We keep hearing the same thing from small pharma and university labs: they develop freeze-dried products in 10 ml vials, but a shelf freeze dryer that can also close the vials under vacuum is a floor machine they can't house. I want a benchtop one. It has to freeze and dry a shelf of at least 150 vials (24 mm across), then press the stoppers home at 20 N each before air gets in. It should do that for containers 40 to 130 mm tall, and people want to watch their samples throughout. Four flasks must be able to dry at the side, each put on or taken off without disturbing the rest. Labs already own the flasks, 82 and 100 mm across the mouth, and 3/4 inch (19.05 mm) adapters.

The shelf should run from -45 to +45 °C. Samples are in water, some with a little acetonitrile and never alcohol, so the ice collector has to reach -75 °C and take 2 litres of water a run. Afterwards someone melts it, gets rid of the water and wipes the inside down. The customer's own vacuum pump stands alongside on 3/4 inch hose. Everything, including 3 A for that pump, runs from one 230 V, 16 A socket. Some users let in dry nitrogen through 1/8 inch tube, at 1 bar at most.

Without flasks it must stay within 800 mm wide, 850 deep and 800 high, and under 220 kg, because that's what the benches carry. Plan on 300 a year. I'd like to sell at about €20,000, so factory cost should stay under €9,000. I'd rather not sink money into big tools at that volume.

The designer's answer:

**What the vacuum and the vials demand**

- A chamber opening of about 390 x 370 mm puts 0.1 MPa x 390 x 370 = 14.4 kN on the door. Every wall sees the same pressure.
- 150 vials at 20 N need 3.0 kN. If the shelf holds more, a full load needs more.
- 2 litres of water become 2.18 litres of ice, which must freeze onto the coil without closing the vapour's way.

**Fitting a dryer onto a bench**

1. *One chamber, with the collector under the shelf.* A separate collector vessel would need its own walls, drain and vapour duct, which the cost aim doesn't favour. The machinery stands on a deck below, in 255 mm of height.

2. *A box, not a cylinder.* A cylinder needs no ribs. But even with a shelf of only 10 x 15 vials and the least headroom, the load frame is about 293 x 344 mm, and the circle round it is 452 mm. Over the same machinery that reaches about 757 mm before there is a cover. The box takes a wider shelf in a cabinet 704 mm high.

3. *Ribs on 6 mm stainless.* An unribbed 6 mm wall, taken as a strip with fixed ends, sees 0.1 x 390² / (2 x 6²) = 211 MPa, about the yield of 304. A 9 mm wall would do, but adds 16 kg. A 6 x 22 mm rib weighs 1.6 kg. Three ribs and a front frame bring the stress to an estimated 105 MPa, to be tested. The flat back is 10 mm: 0.31 x 0.1 x 370² / 10² = 42 MPa.

**A door that the vacuum closes**

4. *Clear acrylic, 25.4 mm.* A steel door with a small window hides most vials. Acrylic can serve here because alcohols are excluded and acetonitrile, which attacks it too, is dilute. Its bending stress is 0.31 x 0.1 x 370² / 25.4² = 6.6 MPa. A 19 mm plate would see 11.8 MPa, above the 10 MPa I allow for years of load near acetonitrile.

5. *A soft lip beside a firm pad.* Squeezing 1.5 m of silicone pad by hand would take more than a kilonewton. So the quarter-turn latch only bends a lip 1.5 mm, and vacuum then draws the door onto the pad. The hinges float 2.5 mm to allow it. The pad starts 1.5 mm off the rim, so the float leaves 1 mm to squeeze it; that is to be tested.

**Pressing stoppers without a press**

6. *A bladder over a platen.* A screw through the ceiling needs a sliding vacuum seal. With the ceiling's outside at 675 mm and at least 90 mm of stroke, it leaves 35 mm for drive and cover under 800. A neoprene bladder inside the chamber uses the vacuum itself: let room air in, and it pushes the platen down.

7. *Force.* Counting only the bladder's narrowest bore, 238 mm, 0.1 x π x 119² = 4.4 kN. The four return springs take about 0.2 kN. The shelf holds 13 x 15 = 195 vials, less two where its probe sits, so each gets about 22 N, less what the folds' walls take back as they straighten.

8. *Load path.* The frame's head bears on the ceiling, and the shelf stands on four 12 mm posts on the floor. Even if the bladder pushed over its full 300 mm, 7.1 kN, each rear post would carry 2.0 kN, or 18 MPa. The atmosphere already pushes ceiling and floor inward, so the bladder relieves them.

9. *Staying level.* Springs and rods are centred on the bladder. A switch stops the descent at 4 degrees of tilt. A 0.6 mm orifice meters the air, for an estimated 25 mm/s.

**Reaching -75 °C from one socket**

10. *Two stages in cascade.* A single stage would draw its suction far below atmospheric pressure, at a compression ratio that small hermetic compressors don't bear. Here the first stage condenses the second's refrigerant in an interstage exchanger.

11. *One cold stage for two jobs.* Solenoid valves send its liquid to the collector or to the shelf's cooler. A third compressor would separate the two, but adds 2.2 A and cost. A 2 litre tank takes the cold stage's charge while it stands warm, and each stage has a 20 bar cut-out.

12. *Fluid through the shelf.* One pumped loop both cools and heats it, with a 1 kW heater. The shelf is a 10 mm core with an 18 mm wide channel between 3 mm skins, 315 x 368 mm. Polyethylene bars 16 mm thick keep its cold from the stand.

13. *Collector.* Some 2.2 m of 10 mm tube lies inside the chamber in six passes, 46 mm apart. Two litres of water make an ice sleeve 37 mm across, leaving 9 mm between passes. Hot gas defrosts it into a pan that holds 4.8 litres and slides out. What misses the pan leaves by a floor drain.

**Flasks at the side**

14. Four rubber valves sit 102 mm apart on the left. A hollow stem turns half a turn, from chamber to vent, so each flask is independent. The rubber both seals and grips the 19.05 mm adapters.

**Making 300 a year**

- *Panels, base, chamber, frame:* laser-cut or punched, then folded; the chamber is TIG welded and passivated. This needs no large tools, only bend radii, reliefs and torch room.
- *Shelf:* three laser-cut plates, furnace brazed. The 12 mm lands between channels and the border round them are the joint.
- *Coil and lines:* bent tube, with radii of about two diameters or more.
- *Fascia:* cast polyurethane with a 3 mm wall. An injection tool for a piece 644 mm wide is hard to pay back here, and the cost aim settles it.
- *Door:* routed from cast plate and polished. Screws go into bonded brass inserts, not into acrylic threads. Its guard is routed from polycarbonate sheet and held by foam tape above and below the view, which needs no holes in the acrylic; the gap's sides stay open, so that damp dries out.
- *Knobs and latch handle:* injection moulded, cored and drafted; their tools are small.
- *Bladder, caps, gasket:* compression moulded rubber. *Valve bodies:* injected neoprene.
- *Bought:* compressors, condenser, exchangers, pump, heater, valves, sensors, hinges, screen, feet.

**Order of assembly**

1. Braze the shelf; weld the chamber with its ribs, ports, coil and shelf stand; leak-test.
2. Bolt legs, compressors and condenser to the base and braze the first two lines; add exchangers and pump, then lower the chamber on.
3. Braze the other lines and leak-test. Only then lag them and foam round the cold plant.
4. Fit electrics and probes, then slide in stoppering unit and pan.
5. Fit the front with its fascia and lower panel; hang the door and set it on its gasket.
6. Fit cover, right and back panels, then flask valves.

**Check against the brief**

- *Size without flasks:* met, 709 wide over valves and screws, 749 deep from latch handle to vacuum pipe, 704 high, against 800, 850 and 800.
- *Mass:* met by calculation, 191 kg against 220.
- *150 vials:* met, 193.
- *Containers 40 to 130 mm:* travel met; the platen stops 148 and 31 mm above the shelf.
- *20 N a stopper:* to be tested. The bore alone gives 28 N each for 150 vials at full vacuum, but force falls as the bladder's folds straighten over short containers, and as gas is let in.
- *View of the samples:* met for the front row, through the clear door; the rows behind are partly hidden. Is it enough for your users if a vial they want to watch is set in front?
- *Shelf -45 to +45 °C, collector -75 °C:* to be tested; I designed for -55 to +50 and -85.
- *2 litres of water:* room met for an even sleeve of solid ice, on the coil and in the pan. Ice grows thickest where the vapour comes in; whether it closes the 9 mm gaps there is to be tested, and so is the freezing rate.
- *Four independent flasks, both mouths:* met. The wide cap is 112 mm across on a 102 mm pitch, so it must be turned away from its neighbours. With the outer valves turned out by 12 degrees and the inner ones by 4, four wide caps hang about 117 mm apart.
- *Pump hose and nitrogen tube:* met, with a 19.05 mm pipe and a 1/8 inch port. Nitrogen left on at 1 bar could push the door outward with up to 14.4 kN, so the chamber has a relief valve that opens at 0.03 bar. The port's open bore could pass about 190 l/min, too much for a small valve; a 1.5 mm orifice in it holds the flow to 43. The valve passes 50 l/min at 0.05 bar, which leaves at most 0.7 kN on the door. Whether the latch and the flask caps hold at that pressure is to be tested. The price is that room air takes about four minutes to fill the chamber. What the valve lets out goes into the room, so the manual asks for an aired room and for the gas to be shut off after use. The 0.03 bar that the valve holds back would still throw the door open with 0.4 kN when it is unlatched. The manual also asks for the nitrogen tube to be pulled off first and the release knob left open for a minute, but that relies on memory. The latch needs a second catch that holds the door ajar until the gas is out; it isn't in the model yet.
- *One 16 A socket:* met when running: 3 + 0.3 + 4.4 + 2.2 + 2.2 + 0.3 = 12.4 A, and under 0.5 A for the electronics. Starting current, against a 15 A breaker, is to be tested.
- *Emptying and wiping:* emptying met, by the pan; wiping is to be tested, as shelf and coil stay in.
- *Water and dilute acetonitrile:* long exposure of the acrylic is to be tested. Should the door craze and break under vacuum, pieces could hit whoever is watching, so it has a clear polycarbonate guard on its outside, away from the vapour. The guard is 4 mm thick; whether that and its tape are enough is to be tested, by breaking a door behind it.
- *Cost:* not costed; parts, labour and tools must be added up against the €9,000 before release. Folded sheet, the cast fascia, the shared cold stage and bought plant serve it.

Vials must be spread evenly, or the platen tilts and stops before the stoppers are home. Can your users always load the shelf that way?

Trade-offs I accept: the drain hose is plugged at its far end, so it carries full vacuum and must be vacuum hose. The cold stage's drier lies in the foam, which has to be cut open to change it.

**Still open: the door, the cost and two questions**

The breakage test of the guard, the test of latch and flask caps at 0.05 bar, the latch's second catch and the costing hold up the release of the model that follows, and so do the questions about the view and the spread of the vials until you have answered them.

design.py (build123d, millimetres) builds the pieces and their assembly, and ends with product, the parts list, where each made piece names the folder of its shop programs. Its other words: bodies: what moves as one, the first standing still; joins: how the copies of a body hold; joints: a tree, each at 0 in the pose drawn; after: joints that move first; holds_by: the pair that keeps a setting, or hand, or load; loose: taken away before the rest moves; stops: copies that meet at the end of a range; springs: their two ends; order: each copy with the way it comes from, and how far; show: about six seconds of the product at work; comes_out: pulls right out; carries: the load of its use; yearly: how many are made in a year; spec: the ratings, loads, sizes and flows of such a product; harnesses: wires and cables with their ends, holds and runs, cut to length; fills: oil, gas, sand, potting or vacuum in a vessel, not drawn. Part 1 of 4:

FILE: design.py
"""Benchtop cascade shelf freeze dryer with a stoppering platen and four flask valves."""
from math import cos, radians, sin, tan

from build123d import *


# Cabinet; its front face is y = 0
WIDTH, DEPTH, HEIGHT, SKIRT, SHEET, CORNER = 644, 640, 704, 18.5, 1.5, 10
SIDE, LINING, REAR = WIDTH / 2, WIDTH / 2 - SHEET, DEPTH - SHEET
DECK, DECK_T, BASE_T, LIP, RETURN_Z = 44, 5, 3, 24, 679
FEET = [(x, y) for x in (-275, 275) for y in (38, 603)]
VENT, VENT_PITCH, VENT_COUNT, VENT_Y, VENT_Z = (25, 6), (32, 12.8), (15, 16), 90, 53
STACK_COLUMNS, STACK_COUNT, STACK_Z = (0, 9), 20, 290
SKIRT_SCREWS = [(y, 26) for y in (24, 322, 620)]
RIGHT_SCREW = (13, 660)
BACK_SCREWS = [(x, z) for x in (-308.5, 308.5) for z in (150, 600)]
BACK_LOW_SCREWS = [(-150, 27), (150, 27)]
BACK_TOP_SCREWS = [(x, 689) for x in (-250, 0, 250)]
SEAM_SCREWS, SEAM_STRIP = [(y, 668) for y in (60, 320, 600)], ((30, 625), (658, 693))
SILL_SCREWS, SILL_Y = (-293, 7, 237, 303), -11
FRAME_STUDS = [(x, z) for x in (-230, 230) for z in (322, 680)]
BASE_STUDS = [(-150, 26), (150, 26)]
USB, USB_CUT, USB_MOUTH = (44, 192), (16, 10), (12.5, 5.12)  # USB-A receptacle
PILOT, CLEAR3, CLEAR4, CLEAR5 = 3.2, 3.6, 4.5, 5.5

# Fascia and lower panel, which bow out under the screen
BOW_X, BOW_Y, BOW_R, BOW_ARC, LOWER_Y, LOWER_TOP = -235, 343, 410, (-8.5, 25), -22, 179
FASCIA_WALL, FASCIA_Y, FASCIA_TOP, FASCIA_EDGE, FASCIA_FOOT, FASCIA_FLAT, POD_FOOT, POD_X = 3, -27, 262, 242, 176, -5, 134, -47
SLOPE, SCREEN_X, SCREEN_DOWN, SCREEN, OVERLAY_T = 36, -224, 23, (110, 68), 0.5
SCREEN_PLANE = Plane((SCREEN_X, FASCIA_Y, FASCIA_EDGE), (1, 0, 0), (0, -cos(radians(SLOPE)), sin(radians(SLOPE)))).location * Pos(0, -SCREEN_DOWN)
AIR_SLOTS, AIR_SLOT = [-10 + 37.5 * i for i in range(5)], 33
FASCIA_BOSSES = [(-303, 215), (-115, 215), (130, 215), (295, 215)]
KNOBS, KNOB_Z, BACKFILL, FRONT_KNOB, DRAFT = (42, 84), 137, (63, 114), (38, 19, 16), 1

# Chamber
AXIS, ROOM_W, ROOM_H, ROOM_R, PLATE, RIM, BACK = 487, 384, 364, 12, 6, -17, 430
BACK_T, RING_GAP = 10, 1
FLOOR, WALL, BEHIND = AXIS - ROOM_H / 2, ROOM_W / 2 + PLATE, BACK + BACK_T
RIBS, RIB, LEG_X, LEG_BOLTS, LEG_TOE = (122, 226, 330), 22, 215, (250, 275), 27
LEGS = [(x, y) for x in (-LEG_X, LEG_X) for y in (SHEET + PLATE, RIBS[-1] + PLATE)]
VALVES, VALVE_Z, PORT_D = [72 + 102 * i for i in range(4)], 610, 19.05  # 3/4 inch adapters and vacuum hose
GAUGE, BLEED, DUMP, RELIEF, AIR_STUBS = (280, 620), (176, 620), (280, 530), (77, 620), [(62, 530), (92, 530)]
VACUUM, FEEDTHROUGH, BLADDER_PORT = (0, 410), (-140, 645), (110, 505)
DRAIN, DRAIN_Y, HOSE_R, PLUG_Z = (-120, 275), 410, 20, 60
TANK, TANK_D, TANK_Y, TANK_L = (-135, 560), 88.9, BEHIND + 30, 75
TANK_PORT, TANK_FILLER = (0, -30), (0, 25)
TUBE_D, TUBE_END, BOSS_L, BOSS_TAP, BREAK_D, BREAK_L, BREAK_POINT = 10, 505, 18, 11, 16, 56, 55
UNION_L, UNION_GRIP, RECEPTACLE = 34, 15, 8

# Door
DOOR_LEFT, DOOR_RIGHT, DOOR_H, DOOR_R, DOOR_T, DOOR_IN = -236, 209, 410, 35, 25.4, -20
DOOR_OUT, GROOVE, GROOVE_W = DOOR_IN - DOOR_T, 3, 9.2
DOOR_GUARD_T, GUARD_TAPE = 4, (370, 12, 1.1)
GASKET = [(-5, 0), (5, 0), (5, 4.5), (-1.6, 4.5), (1.4, 7.5), (0.4, 7.5), (-3, 4.5), (-5, 4.5)]  # outward from the rim's middle, and height
HINGE_X, HINGE_Y, HINGES, HINGE_L, HINGE_ARM, DOOR_SWING = 218, -14, (AXIS - 108, AXIS + 108), 105, 64, 110
LEAF_SCREWS, ARM_SCREWS, ARM_Y, DOOR_INSERT, INSERT_HOLE = (-42, -14, 14, 42), (-20, 0, 20), 30, (8, 1.5, 12), (8.1, 13)
LATCH_X, HUB, PAWL_T, BUSH_FLANGE, BUSH_PIN = -217, 6.7, 3, 6, -13.5
PAWL_Y, PAWL_EDGE, PAWL_RAMP, PAWL_DROP = SHEET + PLATE - DOOR_OUT, 10, 20, 1.5
T_BAR, HUB_R, HUB_H = (74, 18, 11), 16, 12
STOP_R, STOP_SLOT, STOP_LUG, STOP_ARC = 14.4, (3, 4.5), (2.4, 4.7), 60  # slot and lug: width and depth
BUSH_THREAD, SHAFT_THREAD, SHAFT_FLAT, CROSS_PIN, BUSH_HOLE, DOOR_EDGE, PIN_DEPTH = 13, 21, 3, 9, 16.2, 2, 7

# Shelf, collector and stoppering unit
SHELF_W, SHELF_D, SHELF_Y, SHELF_TOP, SKIN, CORE = 315, 368, 212, 472, 3, 10
SHELF_Z, CHANNEL_PITCH, CHANNELS, CHANNEL_END = SHELF_TOP - 2 * SKIN - CORE, 30, 10, 164
SHELF_PORT_X, SHELF_TUBE_Z = CHANNEL_PITCH * (CHANNELS - 1) / 2, 415
STAND_W, STAND_TOP, STAND_T, STAND_FRONT, STAND_SLOT = 312, 440, 3, 16, 14
BARS, BAR, BAR_HOLE, STUD_X = (43, 338), (296, 25, SHELF_Z - STAND_TOP), 7, 120
COIL_Z, COIL_PITCH, COIL_PASSES, COIL_SPAN = 382, 46, 6, (65, 405)
COIL_X = COIL_PITCH * (COIL_PASSES - 1) / 2
PROP_X, PROP_D, PROP_L, COIL_REST = 144, 12, STAND_TOP - STAND_T - FLOOR, (110, COIL_Z - (TUBE_D + 8) / 2)
COLD_PORTS = [(s * x, z) for x, z in ((COIL_X, COIL_Z), (SHELF_PORT_X, SHELF_TUBE_Z)) for s in (-1, 1)]
FLOOR_BAR, RUNNER_X = (300, 6, 6), 90
PAN_W, PAN_H, PAN_FRONT, PAN_L, PAN_Z = 268, 47, 20, 405, FLOOR + FLOOR_BAR[2]
CAGE_X, CAGE_Y, CAGE_D, CAGE_T, CAGE_TOP, GUARD_X, HEAD_T = 184, 197.5, 405, 3, 661.5, 160, 6
POST_SCREW_X, GUARD_SCREWS, BEAM_SCREW, HANDLE_Z, HANDLE_D, ROD_D, ROD_TAP, SINK_D = 171, (340, 395, 433), 640, 400, 10, 8, 12, 9.2
RODS = [(x, SHELF_Y + y) for x in (-171.5, 171.5) for y in (-148, 148)]  # centred on the bladder, so that the platen stays level
PLATEN_Z, PLATEN_T, STROKE, BLADDER_D, LID_D, LID_T, ELBOW_Y, SPOUT = 620, 8, 117, 300, 270, 2, 320, 3
SPRING_SEAT = (15, 3.3, 1.6)  # ISO 7092 washer
SPRING_TOP = PLATEN_Z - SPRING_SEAT[2]
SPRING_D, SPRING_WIRE, SPRING_L, SPRING_FREE = 12, 1.3, SPRING_TOP - FLOOR - CAGE_T, 420
VIALS, VIAL_H, STOPPER_RISE, STOPPER_T = [(-122 + 24.4 * i, 42) for i in range(12)], 45, 4.5, 3.3

# Flask valves and flasks
VALVE_L, BRANCH_Z, BRANCH_TILT, BRANCH_L, SOCKET, SPIGOT, SQUEEZED, PUSH_ON, GRIP_RIB = 43, 14, 24, 46, 18, 60, 17.5, 18.9, 18.2
STEM_PORT = BRANCH_Z + PORT_D / 2 * tan(radians(BRANCH_TILT))
KNOB_R, KNOB_WALL, KNOB_GAP = 19.5, 2.5, 0.5
VALVE_TURNS, ADAPTER_TURNS = (10, -4, 6, -10), (0, 0, 70, 45)
ADAPTER_L, ADAPTER_LEG, ADAPTER_BEND, ADAPTER_R = 94, 64, 25, 115
FLASK_D, WIDE_FLASK_D, FLASK_L, FLASK_R, GLASS, CAP_T, CAP_NECK, CAP_RIM = 82, 100, 138, 24, 3.5, 8, 16, 21
DISC_Z, DISC_T, DISC_BORE, LEAD_IN = 2.5, 3, 12, 1.5

# Straight tubes: diameter, wall, length
VALVE_STUB, STRAIGHT_ADAPTER = (PORT_D, 1.6, SIDE - 3 - ROOM_W / 2), (PORT_D, 1.2, ADAPTER_L)
VACUUM_PIPE, AIR_STUB = (PORT_D, 1.6, DEPTH + 34 - BACK), (6, 1, 50)
TANK_SHELL, STOP_SLEEVE = (TANK_D, 2, TANK_L), (12, 1.5, CAGE_TOP - PLATEN_Z - PLATEN_T)
TUBE_CHAMFER = 0.3

# Cooling plant: each unit's place on the deck, and its stubs as (x, height above the deck)
HIGH_STAGE, LOW_STAGE, GAS_TANK, CONDENSER = (87, 200), (-77, 200), (-250, 200), (290, 193)
PUMP, HEATER, SEPARATOR = [(x, 425) for x in (-268, -185, -65)]
ROUTER, INTERSTAGE, COOLER = [(x, 445) for x in (17, 88, 170)]
COLD_FRONT, COLD_BACK = 398, 605
COLD_BLOCK = [((-24, 238), (COLD_FRONT, COLD_BACK), (DECK, 281)), ((-24, 238), (BEHIND, COLD_BACK), (DECK, 470)), ((-175, 0), (BEHIND, COLD_BACK), (302, 470))]
COMPRESSOR_STUBS = {"suction": (-45, 120), "process": (-45, 70), "discharge": (45, 110)}
CONDENSER_STUBS, GAS_TANK_STUBS = {"in": (0, 191), "out": (0, 40)}, {"gas": (0, 70)}
EXCHANGER_STUBS = {"cold in": (20, 40), "cold out": (20, 194), "warm in": (-20, 194), "warm out": (-20, 40)}
HEATER_STUBS, PUMP_STUBS = {"in": (0, 76), "out": (0, 194)}, {"in": (0, 56), "out": (0, 106)}
SEPARATOR_STUBS = {"in": (0, 66), "out": (0, 120), "hot gas": (0, 160), "oil": (0, 28)}
ROUTER_STUBS, ROUTER_COILS = {"in": (0, 40), "cooler": (0, 80), "collector": (0, 146)}, (42, 78)
MOUTH, COMPRESSOR_MOUTH, CONDENSER_MOUTH, GAS_TANK_MOUTH, LAP, DRIER_L = 45, 115, 150, 75, 8, 65
LINE_D, LINE_WALL, LINE_R, LAGGED_R, CAPILLARY_D, CAPILLARY_WALL, CAPILLARY_R = 7.94, 0.8, 16, 32, 2, 0.6, 10
LAGGING, SOCKET_D, TEE_L, TEE_DROP, PEDESTAL = 19, 11, 24, 22, 22
FINS, FIN_FACE, FAN_X, FAN_Z, SEAL = (88, 270, 215), 28.5, -80, 111, (10, 3)
HEATER_D, SEPARATOR_H, PUMP_HEAD, PUMP_Z, NEEDLE, POCKET = 28, 190, (62, 5, 27), 81, (2, 50), (0, -7, 80)
UNIT_BOLTS, GAS_TANK_BOLTS = [(0, -37), (0, 37)], [(-25, -70), (25, 70)]
CONDENSER_BOLTS = [(x, y) for x in (-113, -78) for y in (-121, 121)]
COMPRESSOR_BOLTS = [(x, y) for x in (-62, 62) for y in (-100, 100)]

# Electrics
POST_X, POST_T, POST_TOP, POST_FRONT, POST_BACK = 314, 2, 670, RIBS[-1] + PLATE, REAR - SHEET
POST_BOLTS, RIB_BOLTS, EARTHS = [(260, 490), (260, 540)], [(210, 480), (210, 580)], [(520, 320), (520, 355), (540, 648)]  # earth studs for inlet, board and panels
LUG_L, LUG_Z, TAB_L = 19, 3, 10
MAINS_X, OUTLET_Z, INLET_Z, BREAKER_Z = 262, 300, 355, 410
INLET_CUT, OUTLET_CUT, BREAKER_CUT = (33, 25), (32.5, 25), (33, 22)  # IEC 60320 C20 inlet, F outlet
BOARD, BOARD_T, BOARD_AT, STANDOFF = (260, 140), 1.6, (485, 560), 10
BOARD_HOLES = [(x, y) for x in (-124, 0, 124) for y in (6, 64)] + [(-124, -64), (124, -64)]
TERMINALS, TERMINAL_PITCH, TERMINAL_Y = [-106 + 32 * i for i in range(7)], 7.5, -59
BOARD_REST, REST_Y = (220, 6, STANDOFF - POST_T), -50
WEB, UNDER, MOUNT_H = POST_X - POST_T, FLOOR - PLATE, 4.5
BOARD_PLANE = Plane((POST_X - STANDOFF, *BOARD_AT), (0, -1, 0), (-1, 0, 0))

RIGHT, LEFT, AFT, FORE, UP, DOWN = (1, 0, 0), (-1, 0, 0), (0, 1, 0), (0, -1, 0), (0, 0, 1), (0, 0, -1)
STANDING, CUT = (Align.CENTER, Align.CENTER, Align.MIN), Mode.SUBTRACT


def seat(point, axis=UP):
    return Plane(point, z_dir=axis).location


def front(y):
    """The plane at that y, drawn in x and z; it looks toward -y."""
    return Plane.XZ.offset(-y)


def block(xs, ys, zs, mode=Mode.ADD):
    with Locations((sum(xs) / 2, sum(ys) / 2, sum(zs) / 2)):
        Box(xs[1] - xs[0], ys[1] - ys[0], zs[1] - zs[0], mode=mode)


def rounds(points, axis, d, length, mode=Mode.ADD):
    with Locations(*[seat(point, axis) for point in points]):
        Cylinder(d / 2, length, align=STANDING, mode=mode)


def holes(points, axis, d, depth):
    rounds(points, axis, d, depth, CUT)


def folded(plane, corners, t, length, radius=None):
    """A bent strip: corners and radius are those of its outer face, which runs anticlockwise."""
    with BuildPart() as strip:
        with BuildSketch(plane):
            with BuildLine():
                FilletPolyline(*corners, radius=radius or 2 * t)
                offset(amount=t, side=Side.LEFT)
            make_face()
        extrude(amount=length)
    return strip.part


def turned(profile):
    with BuildPart() as body:
        with BuildSketch(Plane.XZ):
            Polygon(*profile, align=None)
        revolve(axis=Axis.Z)
    return body.part


def tube(d, wall, length):
    with BuildPart() as piece:
        with BuildSketch():
            Circle(d / 2)
            Circle(d / 2 - wall, mode=CUT)
        extrude(amount=length)
    return piece.part


def bent_tube(corners, d, wall, radius):
    with BuildPart() as piece:
        with BuildLine() as path:
            FilletPolyline(*corners, radius=radius)
        with BuildSketch(Plane(corners[0], z_dir=Vector(corners[1]) - Vector(corners[0]))):
            Circle(d / 2)
            if wall:
                Circle(d / 2 - wall, mode=CUT)
        sweep(path=path.line)
    return piece.part


def with_chamfers(pipe):
    with BuildPart() as piece:
        add(pipe)
        chamfer(piece.faces().filter_by(GeomType.PLANE).edges(), TUBE_CHAMFER)
    return piece.part


def shifted(points, by):
    return [(x + by[0], y + by[1]) for x, y in points]


# Cabinet
VENTS = [(VENT_Y + i * VENT_PITCH[0], VENT_Z + k * VENT_PITCH[1]) for i in range(VENT_COUNT[0]) for k in range(VENT_COUNT[1])]
STACKS = [(VENT_Y + i * VENT_PITCH[0], STACK_Z + k * VENT_PITCH[1]) for i in STACK_COLUMNS for k in range(STACK_COUNT)]
DECK_BOLTS = {"legs": shifted(LEGS, (0, LEG_TOE)), "post": POST_BOLTS,
              "plant": [*shifted(COMPRESSOR_BOLTS, HIGH_STAGE), *shifted(COMPRESSOR_BOLTS, LOW_STAGE), *shifted(CONDENSER_BOLTS, CONDENSER), *shifted(GAS_TANK_BOLTS, GAS_TANK),
                        *[p for unit in (COOLER, HEATER, SEPARATOR, INTERSTAGE, ROUTER, PUMP) for p in shifted(UNIT_BOLTS, unit)]]}


def make_base():
    notch = 2 * DECK_T + 1
    with BuildPart() as base:
        add(folded(front(REAR - notch), [(LINING, SKIRT), (LINING, DECK), (-LINING, DECK), (-LINING, SKIRT)], DECK_T, REAR - SHEET - 2 * notch))
        add(folded(Plane.YZ.offset(notch - LINING), [(REAR, SKIRT), (REAR, DECK), (SHEET, DECK), (SHEET, SKIRT)], DECK_T, 2 * (LINING - notch)))
        holes([(*p, DECK) for p in FEET], DOWN, 12.5, DECK_T)  # for weld nuts
        holes([(*p, DECK) for group in DECK_BOLTS.values() for p in group], DOWN, 5, DECK_T)  # tapped M5
        holes([(-SIDE, *p) for p in SKIRT_SCREWS], RIGHT, 4, WIDTH)  # tapped M4
        holes([(x, REAR, z) for x, z in BACK_LOW_SCREWS], FORE, 4, DECK_T)
        holes([(x, SHEET, z) for x, z in BASE_STUDS], AFT, 7, DECK_T)
    return base.part


def make_cover():
    with BuildPart() as cover:
        add(folded(front(REAR - 2 * SHEET), [(SIDE, RETURN_Z), (SIDE, HEIGHT), (-SIDE, HEIGHT), (-SIDE, SKIRT)], SHEET, REAR - 2 * SHEET, CORNER))
        add(folded(Plane.XY.offset(DECK + 2), [(LIP - SIDE, REAR), (-SIDE, REAR), (-SIDE, 0)], SHEET, HEIGHT - DECK - LIP - 4))
        add(folded(Plane.YZ.offset(LIP + 2 - SIDE), [(REAR, HEIGHT - LIP), (REAR, HEIGHT), (0, HEIGHT)], SHEET, WIDTH - 2 * LIP - 4))
        with BuildSketch(Plane.YZ.offset(-SIDE)):
            with Locations(*VENTS, *STACKS):
                SlotOverall(*VENT)
            with Locations(USB):
                Rectangle(*USB_CUT)
        extrude(amount=SHEET, mode=CUT)
        holes([(-SIDE, y, VALVE_Z) for y in VALVES], RIGHT, 33, SHEET)
        holes([(-SIDE, *p) for p in SKIRT_SCREWS], RIGHT, CLEAR4, SHEET)
        holes([(x, REAR, z) for x, z in BACK_SCREWS if x < 0], FORE, PILOT, SHEET)
        holes([(x, REAR, z) for x, z in BACK_TOP_SCREWS], FORE, PILOT, SHEET)
    return cover.part


def make_seam_strip():  # spot welded inside the cover's return; the right panel is screwed to it
    with BuildPart() as strip:
        block((LINING - SHEET, LINING), *SEAM_STRIP)
        holes([(LINING, *p) for p in SEAM_SCREWS], LEFT, PILOT, SHEET)
    return strip.part


def make_right_panel():
    with BuildPart() as panel:
        block((LINING, SIDE), (0, REAR - 2 * SHEET), (SKIRT, RETURN_Z - 0.5))
        add(folded(Plane.XY.offset(DECK + 2), [(SIDE, 0), (SIDE, REAR), (SIDE - LIP, REAR)], SHEET, RETURN_Z - DECK - 2.5))
        with BuildSketch(Plane.YZ.offset(LINING)):
            with Locations(*VENTS):
                SlotOverall(*VENT)
        extrude(amount=SHEET, mode=CUT)
        holes([(SIDE, *p) for p in (*SKIRT_SCREWS, RIGHT_SCREW)], LEFT, CLEAR4, SHEET)
        holes([(SIDE, *p) for p in SEAM_SCREWS], LEFT, CLEAR5, SHEET)
        holes([(x, REAR, z) for x, z in BACK_SCREWS if x > 0], FORE, PILOT, SHEET)
    return panel.part


def make_back_panel():
    with BuildPart() as panel:
        with BuildSketch(front(DEPTH)) as face:
            with Locations((0, SKIRT)):
                Rectangle(WIDTH - 4, HEIGHT - SKIRT - 2, align=(Align.CENTER, Align.MIN))
            fillet(face.vertices().group_by(Axis.Y)[-1], CORNER - 2)
            with Locations((MAINS_X, INLET_Z)):
                RectangleRounded(50, 155, 3, mode=CUT)
        extrude(amount=SHEET)
        holes([(x, DEPTH, z) for x, z in BACK_SCREWS + BACK_TOP_SCREWS + BACK_LOW_SCREWS], FORE, CLEAR5, SHEET)
        holes([(x, DEPTH, z) for x, z in (VACUUM, DRAIN)], FORE, 22, SHEET)
    return panel.part


def door_openings(mode):
    """Slots for the pawl and the hinge arms, cut alike in the front panel and the frame behind it."""
    with Locations((LATCH_X, AXIS - 11)):
        RectangleRounded(24, 52, 4, mode=mode)
    with Locations(*[(HINGE_X, z) for z in HINGES]):
        RectangleRounded(14, HINGE_ARM + 4, 1.5, mode=mode)


def make_front_panel():
    top, foot, flat = HEIGHT - SHEET - 1, SKIRT + SHEET, LINING - 2 * SHEET
    with BuildPart() as panel:
        with BuildSketch(front(SHEET)) as face:
            with Locations((0, foot + 2 * SHEET)):
                Rectangle(2 * flat, top - foot - 4 * SHEET, align=(Align.CENTER, Align.MIN))
            fillet(face.vertices().group_by(Axis.Y)[-1], 4)
            with Locations((0, AXIS)):
                RectangleRounded(2 * WALL + 3, ROOM_H + 2 * PLATE + 3, ROOM_R + PLATE + 1.5, mode=CUT)
            door_openings(CUT)
            for place, size in (((SCREEN_X, 205), (90, 70)), ((BACKFILL[0], 130), (100, 64)), ((AIR_SLOTS[2], 243), (190, 16))):  # cable, hoses, warm air
                with Locations(place):
                    RectangleRounded(*size, 6, mode=CUT)
        extrude(amount=SHEET)
        add(folded(Plane.XY.offset(DECK + 2), [(-LINING, LIP), (-LINING, 0), (-310, 0)], SHEET, top - DECK - 12))
        add(folded(Plane.XY.offset(DECK + 2), [(310, 0), (LINING, 0), (LINING, LIP)], SHEET, top - DECK - 12))
        add(folded(Plane.YZ.offset(-310), [(LIP, top), (0, top), (0, top - 8)], SHEET, 620))
        add(folded(Plane.YZ.offset(-312), [(LOWER_Y + 3, foot), (SHEET, foot), (SHEET, foot + 8)], SHEET, 624))  # lip for the sill
        holes([(x, 0, z) for x, z in FASCIA_BOSSES], AFT, CLEAR5, SHEET)
        holes([(x, SILL_Y, foot) for x in SILL_SCREWS], UP, PILOT, SHEET)
        holes([(LINING, *RIGHT_SCREW)], LEFT, PILOT, SHEET)
    return panel.part


def bow_outline(inset=0):
    """Corners and radii of the lower panel in plan: a return, the bow, a crease, the flat and a return."""
    edge, radius, (start, end) = SIDE - FASCIA_WALL - 0.5 - inset, BOW_R - inset, map(radians, BOW_ARC)
    middle, reach = (start + end) / 2, radius / cos((end - start) / 2)
    x, y, flat = BOW_X + reach * sin(middle), BOW_Y - reach * cos(middle), LOWER_Y + inset
    corners = [(-edge, 0), (-edge, y - (x + edge) * tan(start)), (x, y), (x + (flat - y) / tan(end), flat), (edge, flat), (edge, 0)]
    return corners, [2 * SHEET + 3 - inset, radius, SHEET + inset, 2 * SHEET + 3 - inset]


def make_lower_panel():
    corners, radii = bow_outline()
    with BuildPart() as panel:
        add(folded(Plane.XY.offset(SKIRT), corners, SHEET, LOWER_TOP - SKIRT, radii))
        holes([(x, LOWER_Y, KNOB_Z) for x in KNOBS] + [(BACKFILL[0], LOWER_Y, BACKFILL[1])], AFT, 10.3, SHEET)
    return panel.part


def make_sill():
    corners, radii = bow_outline(SHEET)
    with BuildPart() as sill:
        with BuildSketch():
            with BuildLine():
                FilletPolyline(*corners, radius=radii)
                Line(corners[-1], corners[0])
            make_face()
        extrude(amount=SHEET)
        holes([(x, SILL_Y, 0) for x in SILL_SCREWS], UP, CLEAR5, SHEET)
    return sill.part


def fascia_body(wall):
    """The fascia's outside, or with a wall the room in it."""
    edge, top, radius = SIDE - wall, FASCIA_TOP - wall, BOW_R + LOWER_Y - FASCIA_Y - wall
    lean, drop = tan(radians(SLOPE)), wall / sin(radians(SLOPE))
    with BuildPart() as pod:
        with BuildSketch() as plan:
            with Locations((BOW_X, BOW_Y)):
                Circle(radius)
            with Locations((-edge, 0)):
                Rectangle(edge + POD_X - wall, 100, align=(Align.MIN, Align.MAX), mode=Mode.INTERSECT)
            fillet(plan.vertices().group_by(Axis.X)[0].sort_by(Axis.Y)[0], 8 - wall)
        extrude(amount=top)
        with BuildSketch(Plane.YZ):
            Polygon((0, 0), (0, top), (FASCIA_Y + (top + drop - FASCIA_EDGE) * lean, top), (FASCIA_Y + (drop - FASCIA_EDGE) * lean, 0), align=None)
        extrude(amount=WIDTH, both=True, mode=Mode.INTERSECT)
    with BuildPart() as body:
        with BuildSketch(Plane.YZ.offset(POD_X - 10)):
            Polygon((0, 0), (0, top), (FASCIA_FLAT + wall / 3, top), (FASCIA_Y + wall, FASCIA_EDGE - wall / 2), (FASCIA_Y + wall, 0), align=None)
        extrude(amount=edge - POD_X + 10)
        fillet(body.faces().sort_by(Axis.X)[-1].edges().filter_by(lambda e: e.center().Y < -1 and e.center().Z > 1), 5 - wall)
        add(pod.part)
    return body.part


def make_fascia():
    with BuildPart() as fascia:
        add(fascia_body(0))
        with BuildPart(mode=CUT):
            add(fascia_body(FASCIA_WALL))
            holes([(x, 0, z) for x, z in FASCIA_BOSSES], FORE, 10, 80)
        with BuildSketch(front(0)):  # the lower edge sweeps down under the screen
            with BuildLine():
                RadiusArc((POD_X, FASCIA_FOOT), (-300, POD_FOOT), 740)
                Polyline((-300, POD_FOOT), (-WIDTH, POD_FOOT), (-WIDTH, -1), (WIDTH, -1), (WIDTH, FASCIA_FOOT), (POD_X, FASCIA_FOOT))
            make_face()
        extrude(amount=100, mode=CUT)
        with BuildSketch(Plane((0, FASCIA_Y, FASCIA_EDGE), RIGHT, (0, FASCIA_EDGE - FASCIA_TOP, FASCIA_FLAT - FASCIA_Y))):
            with Locations(*[(x, 9) for x in AIR_SLOTS]):
                RectangleRounded(AIR_SLOT, 9, 1.5)
        with BuildSketch(SCREEN_PLANE):
            RectangleRounded(*SCREEN, 2)
        extrude(amount=FASCIA_WALL + 1, both=True, mode=CUT)
        holes([(x, 0, z) for x, z in FASCIA_BOSSES], FORE, 3.4, 14)
    return fascia.part


def make_overlay():
    with BuildPart() as overlay:
        with BuildSketch() as face:
            with BuildLine():
                Polyline((-92, -34), (-92, 44), (168, 44), (168, 24))
                ThreePointArc((168, 24), (80, -32), (-20, -48))
                RadiusArc((-20, -48), (-92, -34), 260)
            make_face()
            fillet(face.vertices().filter_by(lambda v: v.X < -90 or v.Y > 40), 5)
            RectangleRounded(SCREEN[0], SCREEN[1], 2, mode=CUT)
        extrude(amount=OVERLAY_T)
    return overlay.part


def make_screen():
    with BuildPart() as screen:
        block((-61, 61), (-36, 39), (-FASCIA_WALL - 9, -FASCIA_WALL))
    return screen.part


def grip_outline(length, width, wall=0):
    """A barrel-shaped bar, as knobs and handle have it in plan."""
    radius = 0.7 * length ** 2 / width
    with BuildSketch(mode=Mode.PRIVATE) as plan:
        Rectangle(width + 2, length - 2 * wall)
        for side in (-1, 1):
            with Locations((side * (radius - width / 2), 0)):
                Circle(radius - wall, mode=Mode.INTERSECT)
        fillet(plan.vertices().filter_by(lambda v: abs(v.Y) > 1), 3.5 - wall)
    return plan.sketch


def make_front_knob():
    with BuildPart() as knob:
        extrude(grip_outline(*FRONT_KNOB[:2]), amount=FRONT_KNOB[2], taper=DRAFT)
        fillet(knob.faces().sort_by(Axis.Z)[-1].edges(), 2)
        with BuildSketch():  # cored round a hub with a D bore
            add(grip_outline(*FRONT_KNOB[:2], 2))
            Circle(4.6, mode=CUT)
        extrude(amount=FRONT_KNOB[2] - 2, taper=DRAFT, mode=CUT)
        with BuildSketch():
            Circle(3.07)
            with Locations((0, 3.57)):
                Rectangle(8, 3, mode=CUT)
        extrude(amount=FRONT_KNOB[2] - 2, taper=0.5, mode=CUT)
        with BuildSketch():  # slit, so that a clip closes the hub on the stem
            Rectangle(11, 1.2)
        extrude(amount=8, taper=DRAFT, mode=CUT)
    return knob.part


# Chamber, about its axis
def shell(plane):
    return folded(plane, [(WALL, 0), (WALL, ROOM_H / 2 + PLATE), (-WALL, ROOM_H / 2 + PLATE), (-WALL, 0)], PLATE, BACK - RIM, ROOM_R + PLATE)


def make_lower_shell():
    with BuildPart() as lower:
        add(shell(front(BACK)))
        holes([(-DRAIN[0], DRAIN_Y, ROOM_H / 2)], UP, 8.2, PLATE)  # drain
    return lower.part


def make_upper_shell():
    with BuildPart() as upper:
        add(shell(front(BACK)))
        holes([(-WALL, y, VALVE_Z - AXIS) for y in VALVES], RIGHT, PORT_D + 0.25, PLATE)
        holes([(WALL, y, z - AXIS) for y, z in (GAUGE, BLEED, DUMP, RELIEF)], LEFT, 14.3, PLATE)
        holes([(WALL, y, z - AXIS) for y, z in AIR_STUBS], LEFT, 6.2, PLATE)
    return upper.part


def make_back_plate():
    with BuildPart() as plate:
        with BuildSketch(front(BACK_T)):
            with Locations((0, AXIS)):
                RectangleRounded(2 * WALL - PLATE, ROOM_H + PLATE, ROOM_R + PLATE / 2)
        extrude(amount=BACK_T)
        holes([(x, 0, z) for x, z in COLD_PORTS], AFT, BREAK_D + 0.3, BACK_T)
        for (x, z), d in ((VACUUM, PORT_D + 0.25), (FEEDTHROUGH, 14.3), (BLADDER_PORT, 6.2)):
            holes([(x, 0, z)], AFT, d, BACK_T)
    return plate.part


def ring_plate(half_width, ears=True):
    """A stiffener round the chamber; its ears are bolted to the legs."""
    with BuildPart() as ring:
        with BuildSketch(front(PLATE)):
            with Locations((0, AXIS)):
                RectangleRounded(2 * half_width, ROOM_H + 2 * (PLATE + RIB), 20)
            if ears:
                with Locations((-LEG_X, LEG_BOLTS[1]), (LEG_X, LEG_BOLTS[1])):
                    RectangleRounded(50, 80, 6)
            with Locations((0, AXIS)):
                RectangleRounded(2 * (WALL + RING_GAP), ROOM_H + 2 * (PLATE + RING_GAP), ROOM_R + PLATE + RING_GAP, mode=CUT)
                RectangleRounded(2 * WALL + 6, 14, 2, mode=CUT)  # clears the beads of the shell's seams
                with GridLocations(150, ROOM_H + 2 * (PLATE + RING_GAP), 3, 2):  # small lands centre it, and are filed to fit
                    Rectangle(8, 2 * RING_GAP)
        extrude(amount=PLATE)
        holes([(x, 0, z) for x in (-LEG_X, LEG_X) for z in LEG_BOLTS], AFT, 5, PLATE)  # tapped M5
    return ring.part


def make_rib():
    return ring_plate(WALL + RIB, ears=False)


def make_rear_rib():
    with BuildPart() as rib:
        add(ring_plate(WALL + RIB))
        holes([(x, 0, z) for x, z in RIB_BOLTS], AFT, 5, PLATE)  # tapped M5
    return rib.part


def make_front_frame():
    with BuildPart() as frame:
        add(ring_plate(LEG_X + 30))
        with BuildSketch(front(PLATE)):
            door_openings(Mode.ADD)
        extrude(amount=PLATE, mode=CUT)
        holes([(x, 0, z) for x, z in FRAME_STUDS], AFT, 7, PLATE)
    return frame.part


def make_hinge_bracket():
    with BuildPart() as bracket:
        block((0, PLATE), (SHEET + PLATE, ARM_Y + 12), (-HINGE_ARM / 2 - 12, HINGE_ARM / 2 + 12))
        holes([(0, ARM_Y, z) for z in ARM_SCREWS], RIGHT, 5, PLATE)  # tapped M5
    return bracket.part


def make_leg():
    with BuildPart() as leg:
        add(folded(Plane.XY.offset(7), [(-25, 25), (-25, 0), (25, 0), (25, 25)], BASE_T, 290 - DECK - 7))
        add(folded(Plane.YZ.offset(-18), [(0, 20), (0, 0), (40, 0)], BASE_T, 36))
        holes([(0, 0, z - DECK) for z in LEG_BOLTS], AFT, 6.6, BASE_T)
        holes([(0, LEG_TOE, 0)], UP, 6.6, BASE_T)
    return leg.part


def make_valve_stub():
    return with_chamfers(tube(*VALVE_STUB))


def make_vacuum_pipe():  # takes 3/4 inch vacuum hose
    return with_chamfers(tube(*VACUUM_PIPE))


def make_air_stub():
    return tube(*AIR_STUB)


BLADDER_STUB = [(0, BEHIND + 26, 0), (0, BACK - 16, 0), (0, BACK - 16, 36)], *AIR_STUB[:2], 12
DRAIN_END = DEPTH + 6
PLUG_AT = (DRAIN[0], DRAIN_END + HOSE_R, PLUG_Z)
DRAIN_STUB = [(0, DRAIN_Y, FLOOR), (0, DRAIN_Y, DRAIN[1]), (0, DRAIN_END, DRAIN[1])], 8, 1, 16
DRAIN_HOSE = [(0, DRAIN_END - 24, DRAIN[1]), (0, PLUG_AT[1], DRAIN[1]), (0, *PLUG_AT[1:])], 14, 3.4, HOSE_R


def make_bladder_stub():  # turned up behind the shelf, where a hand reaches it
    return bent_tube(*BLADDER_STUB)


def make_drain_stub():  # flush with the floor
    return bent_tube(*DRAIN_STUB)


def make_drain_hose():  # vacuum hose of 60 Shore A, as it hangs behind the cabinet
    return bent_tube(*DRAIN_HOSE)


DRAIN_PLUG = [(0, -14), (3.4, -14), (4, -11), (4, 0), (8, 0), (8, 11), (7, 12), (0, 12)]
PORT_BOSS = [(4.5, -3), (7, -3), (7, 0), (10, 0), (10, BOSS_L - 0.5), (9.5, BOSS_L), (5, BOSS_L), (5, BOSS_L - BOSS_TAP), (4.5, BOSS_L - BOSS_TAP)]


def make_drain_plug():
    return turned(DRAIN_PLUG)


def make_port_boss():  # tapped M10 x 1
    return turned(PORT_BOSS)


def make_thermal_break():  # a thin sleeve that holds a cold tube off the back plate
    with BuildPart() as sleeve:
        rounds([(0, 0, 0)], UP, BREAK_D, BREAK_L)
        add(turned([(0, 0), (BREAK_D / 2 - 1, 0), (BREAK_D / 2 - 1, BREAK_POINT - (BREAK_D / 2 - 1) * tan(radians(31))), (0, BREAK_POINT)]), mode=CUT)
        holes([(0, 0, 0)], UP, TUBE_D + 0.2, BREAK_L)
    return sleeve.part


def make_tank_bracket():  # closes the reservoir's front
    return folded(Plane.XY.offset(-52), [(55, 0), (55, TANK_Y - BEHIND), (-55, TANK_Y - BEHIND), (-55, 0)], BASE_T, 104)


def make_tank_shell():
    return tube(*TANK_SHELL)


def make_tank_end():
    with BuildPart() as end:
        rounds([(0, 0, 0)], AFT, TANK_D - 2, BASE_T)
        holes([(TANK_PORT[0], 0, TANK_PORT[1])], AFT, LINE_D + 0.16, BASE_T)
        holes([(TANK_FILLER[0], 0, TANK_FILLER[1])], AFT, 14.3, BASE_T)
    return end.part


# Door and latch
DOOR_INSERTS = [(DOOR_RIGHT, DOOR_IN - DOOR_T / 2, z - AXIS + k) for z in HINGES for k in LEAF_SCREWS]


def make_door():
    with BuildPart() as door:
        with BuildSketch(front(DOOR_IN)):
            with Locations(((DOOR_LEFT + DOOR_RIGHT) / 2, 0)):
                RectangleRounded(DOOR_RIGHT - DOOR_LEFT, DOOR_H, DOOR_R)
        extrude(amount=DOOR_T)
        fillet(door.faces().sort_by(Axis.Y)[0].edges(), DOOR_EDGE)
        with BuildSketch(front(DOOR_IN)):
            rim_outline(GROOVE_W / 2)
            rim_outline(-GROOVE_W / 2, CUT)
        extrude(amount=GROOVE, mode=CUT)
        holes([(LATCH_X, DOOR_IN, 0)], FORE, BUSH_HOLE, DOOR_T)
        holes([(LATCH_X, DOOR_OUT, BUSH_PIN)], AFT, 4.5, PIN_DEPTH)
        holes(DOOR_INSERTS, LEFT, *INSERT_HOLE)
    return door.part


def make_door_guard():  # keeps the pieces in should the door break; notched round the latch's flange
    with BuildPart() as guard:
        with BuildSketch(front(DOOR_OUT - GUARD_TAPE[2])):
            with Locations(((DOOR_LEFT + DOOR_RIGHT) / 2, 0)):
                RectangleRounded(DOOR_RIGHT - DOOR_LEFT - 6, DOOR_H - 6, DOOR_R - 3)
            with Locations((LATCH_X - 12, 0)):
                SlotOverall(64, 40, mode=CUT)
        extrude(amount=DOOR_GUARD_T)
    return guard.part


def make_guard_tape():
    with BuildPart() as tape:
        Box(*GUARD_TAPE, align=STANDING)
    return tape.part


def rim_outline(outward, mode=Mode.ADD):
    """So far outside the middle of the chamber's rim."""
    grown = PLATE + 2 * outward
    return RectangleRounded(ROOM_W + grown, ROOM_H + grown, ROOM_R + grown / 2, mode=mode)


def make_gasket():  # the latch only bends its lip; the vacuum then draws the rim onto its pad
    with BuildPart() as gasket:
        with BuildSketch(mode=Mode.PRIVATE):
            path = rim_outline(0).wire()
        with BuildSketch(Plane.XZ):
            with Locations(((ROOM_W + PLATE) / 2, 0)):
                Polygon(*GASKET, align=None)
        sweep(path=path)
    return gasket.part


def make_hinge_leaf():
    edge, tail = DOOR_RIGHT - HINGE_X, Vector(9, 0).rotate(Axis.Z, 50 - DOOR_SWING)
    with BuildPart() as leaf:
        with BuildSketch():
            Polygon((edge, -29), (edge + 3, -29), (edge + 3, -12), tail, (0, 0), (edge, 0), align=None)
            Circle(6)
        extrude(amount=HINGE_L / 2, both=True)
        Cylinder(6.2, HINGE_ARM + 0.4, mode=CUT)
        Cylinder(2.5, HINGE_L)  # the pin
        holes([(edge, DOOR_IN - DOOR_T / 2 - HINGE_Y, z) for z in LEAF_SCREWS], RIGHT, CLEAR5, 3)
    return leaf.part


def make_hinge_arm():
    with BuildPart() as arm:
        Cylinder(5.8, HINGE_ARM)
        block((-5.8, 5.8), (0, ARM_Y - HINGE_Y + 10), (-HINGE_ARM / 2, HINGE_ARM / 2))
        Cylinder(2.55, HINGE_ARM, mode=CUT)
        with BuildSketch(Plane.YZ):  # slots by which the door is set on its gasket
            with Locations(*[(ARM_Y - HINGE_Y, z) for z in ARM_SCREWS]):
                SlotOverall(9, CLEAR5)
        extrude(amount=6, both=True, mode=CUT)
    return arm.part


# The latch's pieces stand on the door's outer face, z outward; the bush ends in M16 x 1.5 and the shaft in M8
BUSH_END, COLLAR, SHAFT_TIP = -DOOR_T - 10, -DOOR_T - 10.1, -PAWL_Y - 12
LATCH_BUSH = [(5, BUSH_END), (7, BUSH_END), (8, BUSH_END + 1), (8, 0), (18, 0), (18, BUSH_FLANGE - 1), (17, BUSH_FLANGE), (5, BUSH_FLANGE)]
LATCH_SHAFT = [(0, SHAFT_TIP), (3.2, SHAFT_TIP), (4, SHAFT_TIP + 0.8), (4, COLLAR - 3), (7, COLLAR - 3), (7, COLLAR), (4.97, COLLAR), (4.97, HUB + 13.5), (4.47, HUB + 14), (0, HUB + 14)]


def make_latch_bush():
    with BuildPart() as bush:
        add(turned(LATCH_BUSH))
        with BuildSketch(Plane.XY.offset(BUSH_FLANGE)):  # quarter-turn stop
            SlotArc(CenterArc((0, 0), STOP_R, 0, STOP_ARC + 90, mode=Mode.PRIVATE), STOP_SLOT[0])
        extrude(amount=-STOP_SLOT[1], mode=CUT)
        holes([(0, BUSH_PIN, 0)], UP, 4, BUSH_FLANGE)  # a pin keeps it from turning in the door
    return bush.part


def make_latch_shaft():
    with BuildPart() as shaft:
        add(turned(LATCH_SHAFT))
        block((-5, 5), (SHAFT_FLAT, 5), (SHAFT_TIP, SHAFT_TIP + SHAFT_THREAD + 1), CUT)
        holes([(-5, 0, HUB + CROSS_PIN)], RIGHT, 3, 10)
    return shaft.part


def make_latch_handle(drilled=True):
    length, width, height = T_BAR
    with BuildPart() as handle:
        add(turned([(0, 0), (HUB_R - 0.3, 0), (HUB_R, HUB_H), (HUB_R - 2, HUB_H + 2.5), (0, HUB_H + 2.5)]))
        extrude(Pos(0, 0, HUB_H) * grip_outline(length, width), amount=height, taper=DRAFT)
        fillet(handle.faces().sort_by(Axis.Z)[-1].edges(), 2)
        with BuildSketch():  # cored from behind
            Circle(HUB_R - 2.8)
            Circle(7.8, mode=CUT)
        extrude(amount=HUB_H, taper=DRAFT, mode=CUT)
        with BuildSketch(Plane.XY.offset(HUB_H)):
            Circle(length)
            for r, mode in ((HUB_R, CUT), (HUB_R - 3.1, Mode.ADD), (8.1, CUT)):
                Circle(r, mode=mode)
            add(grip_outline(length, width, 2.5), mode=Mode.INTERSECT)
        extrude(amount=height - 2.5, taper=DRAFT, mode=CUT)
        with BuildSketch():
            Circle(5.2)
        extrude(amount=HUB_H + height - 2.5, taper=0.5, mode=CUT)
        with BuildSketch():  # stop lug
            SlotArc(CenterArc((0, 0), STOP_R, -1, STOP_ARC + 2, mode=Mode.PRIVATE), STOP_LUG[0])
        extrude(amount=-STOP_LUG[1], taper=0.5)
        if drilled:
            holes([(-HUB_R, 0, CROSS_PIN)], RIGHT, 3, 2 * HUB_R)
    return handle.part


def make_pawl(ramp=True):
    with BuildPart() as pawl:
        with BuildSketch():
            with Locations((-11, 0)):
                RectangleRounded(42, 2 * PAWL_EDGE, 4)
            with BuildSketch(mode=CUT):
                Circle(4.1)
                with Locations((0, SHAFT_FLAT + 2.1)):
                    Rectangle(10, 4, mode=CUT)
        extrude(amount=-PAWL_T)
        if ramp:  # it draws the door in
            with BuildSketch(Plane.YZ):
                Polygon((PAWL_EDGE - PAWL_DROP / tan(radians(PAWL_RAMP)), 0), (PAWL_EDGE, 0), (PAWL_EDGE, -PAWL_DROP), align=None)
            extrude(amount=40, both=True, mode=CUT)
    return pawl.part


# Shelf, about the middle of its underside
SHELF_PORTS = [(s * SHELF_PORT_X, CHANNEL_END) for s in (-1, 1)]
SHELF_STUDS = [(s * STUD_X, y) for s in (-1, 1) for y in BARS]
CHANNEL = [(CHANNEL_PITCH * i - SHELF_PORT_X, CHANNEL_END * (-1) ** (i + k)) for i in range(CHANNELS) for k in (0, 1)]


def shelf_plate(t):
    with BuildPart() as plate:
        with BuildSketch():
            RectangleRounded(SHELF_W, SHELF_D, 3)
        extrude(amount=t)
    return plate.part


def make_shelf_top():
    return shelf_plate(SKIN)


def make_shelf_core():
    with BuildPart() as core:
        add(shelf_plate(CORE))
        with BuildSketch():
            with BuildLine():
                FilletPolyline(*CHANNEL, radius=CHANNEL_PITCH / 2 - 1)
                offset(amount=9)
            make_face()
        extrude(amount=CORE, mode=CUT)
    return core.part


def make_shelf_bottom():
    with BuildPart() as bottom:
        add(shelf_plate(SKIN))
        holes([(*p, 0) for p in SHELF_PORTS], UP, TUBE_D + 0.2, SKIN)
    return bottom.part


SHELF_TUBE = [(0, SHELF_Y + CHANNEL_END, SHELF_Z + SKIN), (0, SHELF_Y + CHANNEL_END, SHELF_TUBE_Z), (0, TUBE_END, SHELF_TUBE_Z)], TUBE_D, 1, 20
COIL = [(COIL_PITCH * i - COIL_X, TUBE_END if (i, k) in ((0, 0), (COIL_PASSES - 1, 1)) else COIL_SPAN[(i + k + 1) % 2], 0)
        for i in range(COIL_PASSES) for k in (0, 1)], TUBE_D, 1, COIL_PITCH / 2


def make_shelf_tube():
    return bent_tube(*SHELF_TUBE)


def make_collector_coil():
    return bent_tube(*COIL)


def make_shelf_bar():
    with BuildPart() as bar:
        Box(*BAR, align=STANDING)
        holes([(-STUD_X, 0, 0), (STUD_X, 0, 0)], UP, BAR_HOLE, BAR[2])
    return bar.part


def make_shelf_stand():  # it runs to the back plate, so that vapour reaches the pump only along the coil
    half, bend = STAND_W / 2, 2 * STAND_T
    with BuildPart() as stand:
        add(folded(front(BACK), [(half, FLOOR), (half, STAND_TOP), (-half, STAND_TOP), (-half, FLOOR)], STAND_T, BACK - STAND_FRONT - bend))
        add(folded(Plane.YZ.offset(bend + 1 - half), [(40, STAND_TOP), (STAND_FRONT, STAND_TOP), (STAND_FRONT, STAND_TOP - 20)], STAND_T, STAND_W - 2 * bend - 2))
        for corners in ([(-half, 40), (-half, STAND_FRONT), (19 - half, STAND_FRONT)], [(half - 19, STAND_FRONT), (half, STAND_FRONT), (half, 40)]):
            add(folded(Plane.XY.offset(FLOOR), corners, STAND_T, STAND_TOP - FLOOR - 20.5))
        holes([(*p, STAND_TOP) for p in SHELF_STUDS], DOWN, CLEAR5, STAND_T)
        holes([(-half, *COIL_REST)], RIGHT, ROD_D + 0.2, STAND_W)
        with BuildSketch(Plane.XY.offset(STAND_TOP)):  # for the shelf's tubes
            with Locations(*[(x, BACK) for x, y in SHELF_PORTS]):
                SlotCenterToCenter(2 * (BACK - SHELF_Y - CHANNEL_END), STAND_SLOT, rotation=90)
        extrude(amount=-STAND_T, mode=CUT)
    return stand.part


def make_floor_bar():  # one dams the stand's mouth, and the pan slides on two more
    with BuildPart() as bar:
        Box(*FLOOR_BAR, align=STANDING)
    return bar.part


def make_shelf_post():  # takes the stoppering load to the floor
    return pin(PROP_D, PROP_L)


def make_coil_rest():  # carries the coil and its ice
    return pin(ROD_D, STAND_W)


def make_pan():
    return folded(front(PAN_L), [(-PAN_W / 2, PAN_H), (-PAN_W / 2, 0), (PAN_W / 2, 0), (PAN_W / 2, PAN_H)], SHEET, PAN_L)


def make_pan_end():
    with BuildPart() as end:
        with BuildSketch(front(SHEET)) as face:
            with Locations((0, SHEET)):
                Rectangle(PAN_W - 2 * SHEET, PAN_H - SHEET, align=(Align.CENTER, Align.MIN))
            fillet(face.vertices().group_by(Axis.Y)[0], SHEET)
        extrude(amount=SHEET)
    return end.part


# Stoppering unit, about the middle of its frame in plan
def make_frame_side():
    half, notch = CAGE_D / 2, 2 * CAGE_T + 1
    with BuildPart() as side:
        add(folded(Plane.XY.offset(FLOOR + notch), [(CAGE_X - 20, -half), (CAGE_X, -half), (CAGE_X, half), (CAGE_X - 20, half)], CAGE_T, CAGE_TOP - FLOOR - notch))
        add(folded(front(half - notch), [(GUARD_X, FLOOR), (CAGE_X, FLOOR), (CAGE_X, FLOOR + 20)], CAGE_T, CAGE_D - 2 * notch))
        holes([(POST_SCREW_X, -half, z) for z in GUARD_SCREWS], AFT, CLEAR3, CAGE_D)
        holes([(POST_SCREW_X, -half, BEAM_SCREW)], AFT, 3, CAGE_D)  # tapped M3
        holes([(x, hand * (y - CAGE_Y), FLOOR) for x, y in RODS if x > 0 for hand in (-1, 1)], UP, 8.2, CAGE_T)  # the rods take one pair on the left and the other on the right
    return side.part


def make_spring_guard():  # it stands on the side's foot, and its top edge is the platen's lower stop
    half, edge, foot = CAGE_D / 2 - CAGE_T, CAGE_X - 2 * CAGE_T - 0.5, FLOOR + CAGE_T
    with BuildPart() as guard:
        add(folded(Plane.XY.offset(foot), [(edge, half), (GUARD_X, half), (GUARD_X, -half), (edge, -half)], CAGE_T, PLATEN_Z - STROKE - foot))
        holes([(POST_SCREW_X, -half, z) for z in GUARD_SCREWS], AFT, 3, CAGE_D)  # tapped M3
    return guard.part


def make_frame_handle():
    with BuildPart() as handle:
        rounds([(-GUARD_X, 0, 0)], RIGHT, HANDLE_D, 2 * GUARD_X)
    return handle.part


def make_frame_beam():
    with BuildPart() as beam:
        block((CAGE_T - CAGE_X, CAGE_X - CAGE_T), (-CAGE_T, 0), (PLATEN_Z, CAGE_TOP))
        holes([(-POST_SCREW_X, 0, BEAM_SCREW), (POST_SCREW_X, 0, BEAM_SCREW)], FORE, CLEAR3, CAGE_T)
    return beam.part


def make_frame_head(sunk=True):  # bears on the chamber's ceiling when the bladder pushes
    with BuildPart() as head:
        with BuildSketch():
            RectangleRounded(2 * CAGE_X - 10, CAGE_D, 5)
            with Locations((0, CAGE_D / 2)):
                RectangleRounded(14, 2 * (CAGE_Y + CAGE_D / 2 - ELBOW_Y + 10), 5, mode=CUT)
        extrude(amount=HEAD_T)
        if sunk:
            with Locations(*[(x, y - CAGE_Y, HEAD_T) for x, y in RODS]):
                CounterSinkHole(CLEAR4 / 2, SINK_D / 2, counter_sink_angle=90)
    return head.part


def make_guide_rod():
    with BuildPart() as rod:
        rounds([(0, 0, 0)], UP, ROD_D, CAGE_TOP - FLOOR)
        holes([(0, 0, CAGE_TOP - FLOOR)], DOWN, 4, ROD_TAP)  # tapped M4
        holes([(0, 0, CAGE_TOP - FLOOR)], DOWN, 3.3, ROD_TAP + 1.4)
    return rod.part


def make_stop_sleeve():  # the platen's upper stop
    return tube(*STOP_SLEEVE)


def make_platen():
    with BuildPart() as platen:
        with BuildSketch() as plan:
            with Locations((0, SHELF_Y)):
                Rectangle(SHELF_W, SHELF_D)
            with Locations(*{(0, y) for x, y in RODS}):
                Rectangle(2 * (CAGE_X - CAGE_T - 1.5), 26)
            fillet(plan.vertices(), 3)
        extrude(amount=PLATEN_T)
        holes([(*p, 0) for p in RODS], UP, 9.6, PLATEN_T)  # wide enough to tilt until the sensor trips
    return platen.part


def make_platen_spring():
    return tube(SPRING_D, SPRING_WIRE, SPRING_L)


RUBBER, FOLDS, GIRDLE_D, GIRDLE_R, BLADDER_MOUTH, BLADDER_H = 2.8, 3, 3, 123.5, 238, CAGE_TOP - LID_T - PLATEN_Z - PLATEN_T
FOLD_PITCH = (BLADDER_H + GIRDLE_D) / FOLDS
GIRDLES = [k * FOLD_PITCH - GIRDLE_D / 2 for k in range(1, FOLDS)]


def make_girdle():  # a butt-welded hoop that keeps a root of the bladder from swelling
    with BuildPart() as ring:
        Torus(GIRDLE_R, GIRDLE_D / 2)
    return ring.part


def bladder_body(wall):
    """The bladder's outside, or with a wall the room in it."""
    with BuildPart() as body:
        with BuildSketch(Plane.XZ):
            with Locations((0, BLADDER_H / 2)):
                Rectangle(2 * GIRDLE_R, BLADDER_H - 2 * wall)
                with GridLocations(0, FOLD_PITCH, 1, FOLDS):
                    SlotOverall(BLADDER_D - 2 * wall, FOLD_PITCH - GIRDLE_D - 2 * wall)
            with Locations(*[(GIRDLE_R, z) for z in GIRDLES]):
                Circle(GIRDLE_D / 2 + wall, mode=CUT)
            Rectangle(BLADDER_D, BLADDER_H, align=Align.MIN, mode=Mode.INTERSECT)
        revolve(axis=Axis.Z)
        rounds([(0, 0, BLADDER_H)], DOWN, BLADDER_MOUTH, RUBBER)
    return body.part


def make_bladder():  # three folds of 70 Shore A, as it lies when empty
    with BuildPart() as bladder:
        add(bladder_body(0))
        add(bladder_body(RUBBER), mode=CUT)
    return bladder.part


def make_bladder_lid():
    with BuildPart() as lid:
        rounds([(0, 0, 0)], UP, LID_D, LID_T)
        holes([(0, ELBOW_Y - SHELF_Y, 0)], UP, 8, LID_T)
    return lid.part


# Flask valve: z runs out from the cabinet's side, and the branch leans toward +x
BRANCH, BORE = Pos(0, 0, BRANCH_Z) * Rot(0, 90 - BRANCH_TILT, 0), SQUEEZED / 2

VALVE_BORE = [(0, -SPIGOT), (BORE + LEAD_IN, -SPIGOT), (BORE, 2 * LEAD_IN - SPIGOT), (BORE, -2), (9.1, -1), (9.1, 3.8), (8.3, 4.4), (8.3, 5.6), (9.2, 6.4), (9.55, VALVE_L), (0, VALVE_L)]  # its rib keeps the stem in
STEM_BORE = [(0, 0), (7, 0), (6.5, VALVE_L + 12), (3.5, VALVE_L + 12), (0.8, VALVE_L + 16), (0, VALVE_L + 16)]
GRIP_RIBS = [(d / 2, BRANCH_L - depth + z) for depth in (13, 5) for d, z in ((PUSH_ON, -2), (GRIP_RIB, -0.7), (GRIP_RIB, 0.7), (PUSH_ON, 2))]
BRANCH_BORE = [(0, 0), (6, 0), (6, BRANCH_L - SOCKET), (PUSH_ON / 2, BRANCH_L - SOCKET), *GRIP_RIBS, (PUSH_ON / 2, BRANCH_L - LEAD_IN), (PUSH_ON / 2 + LEAD_IN, BRANCH_L), (0, BRANCH_L)]
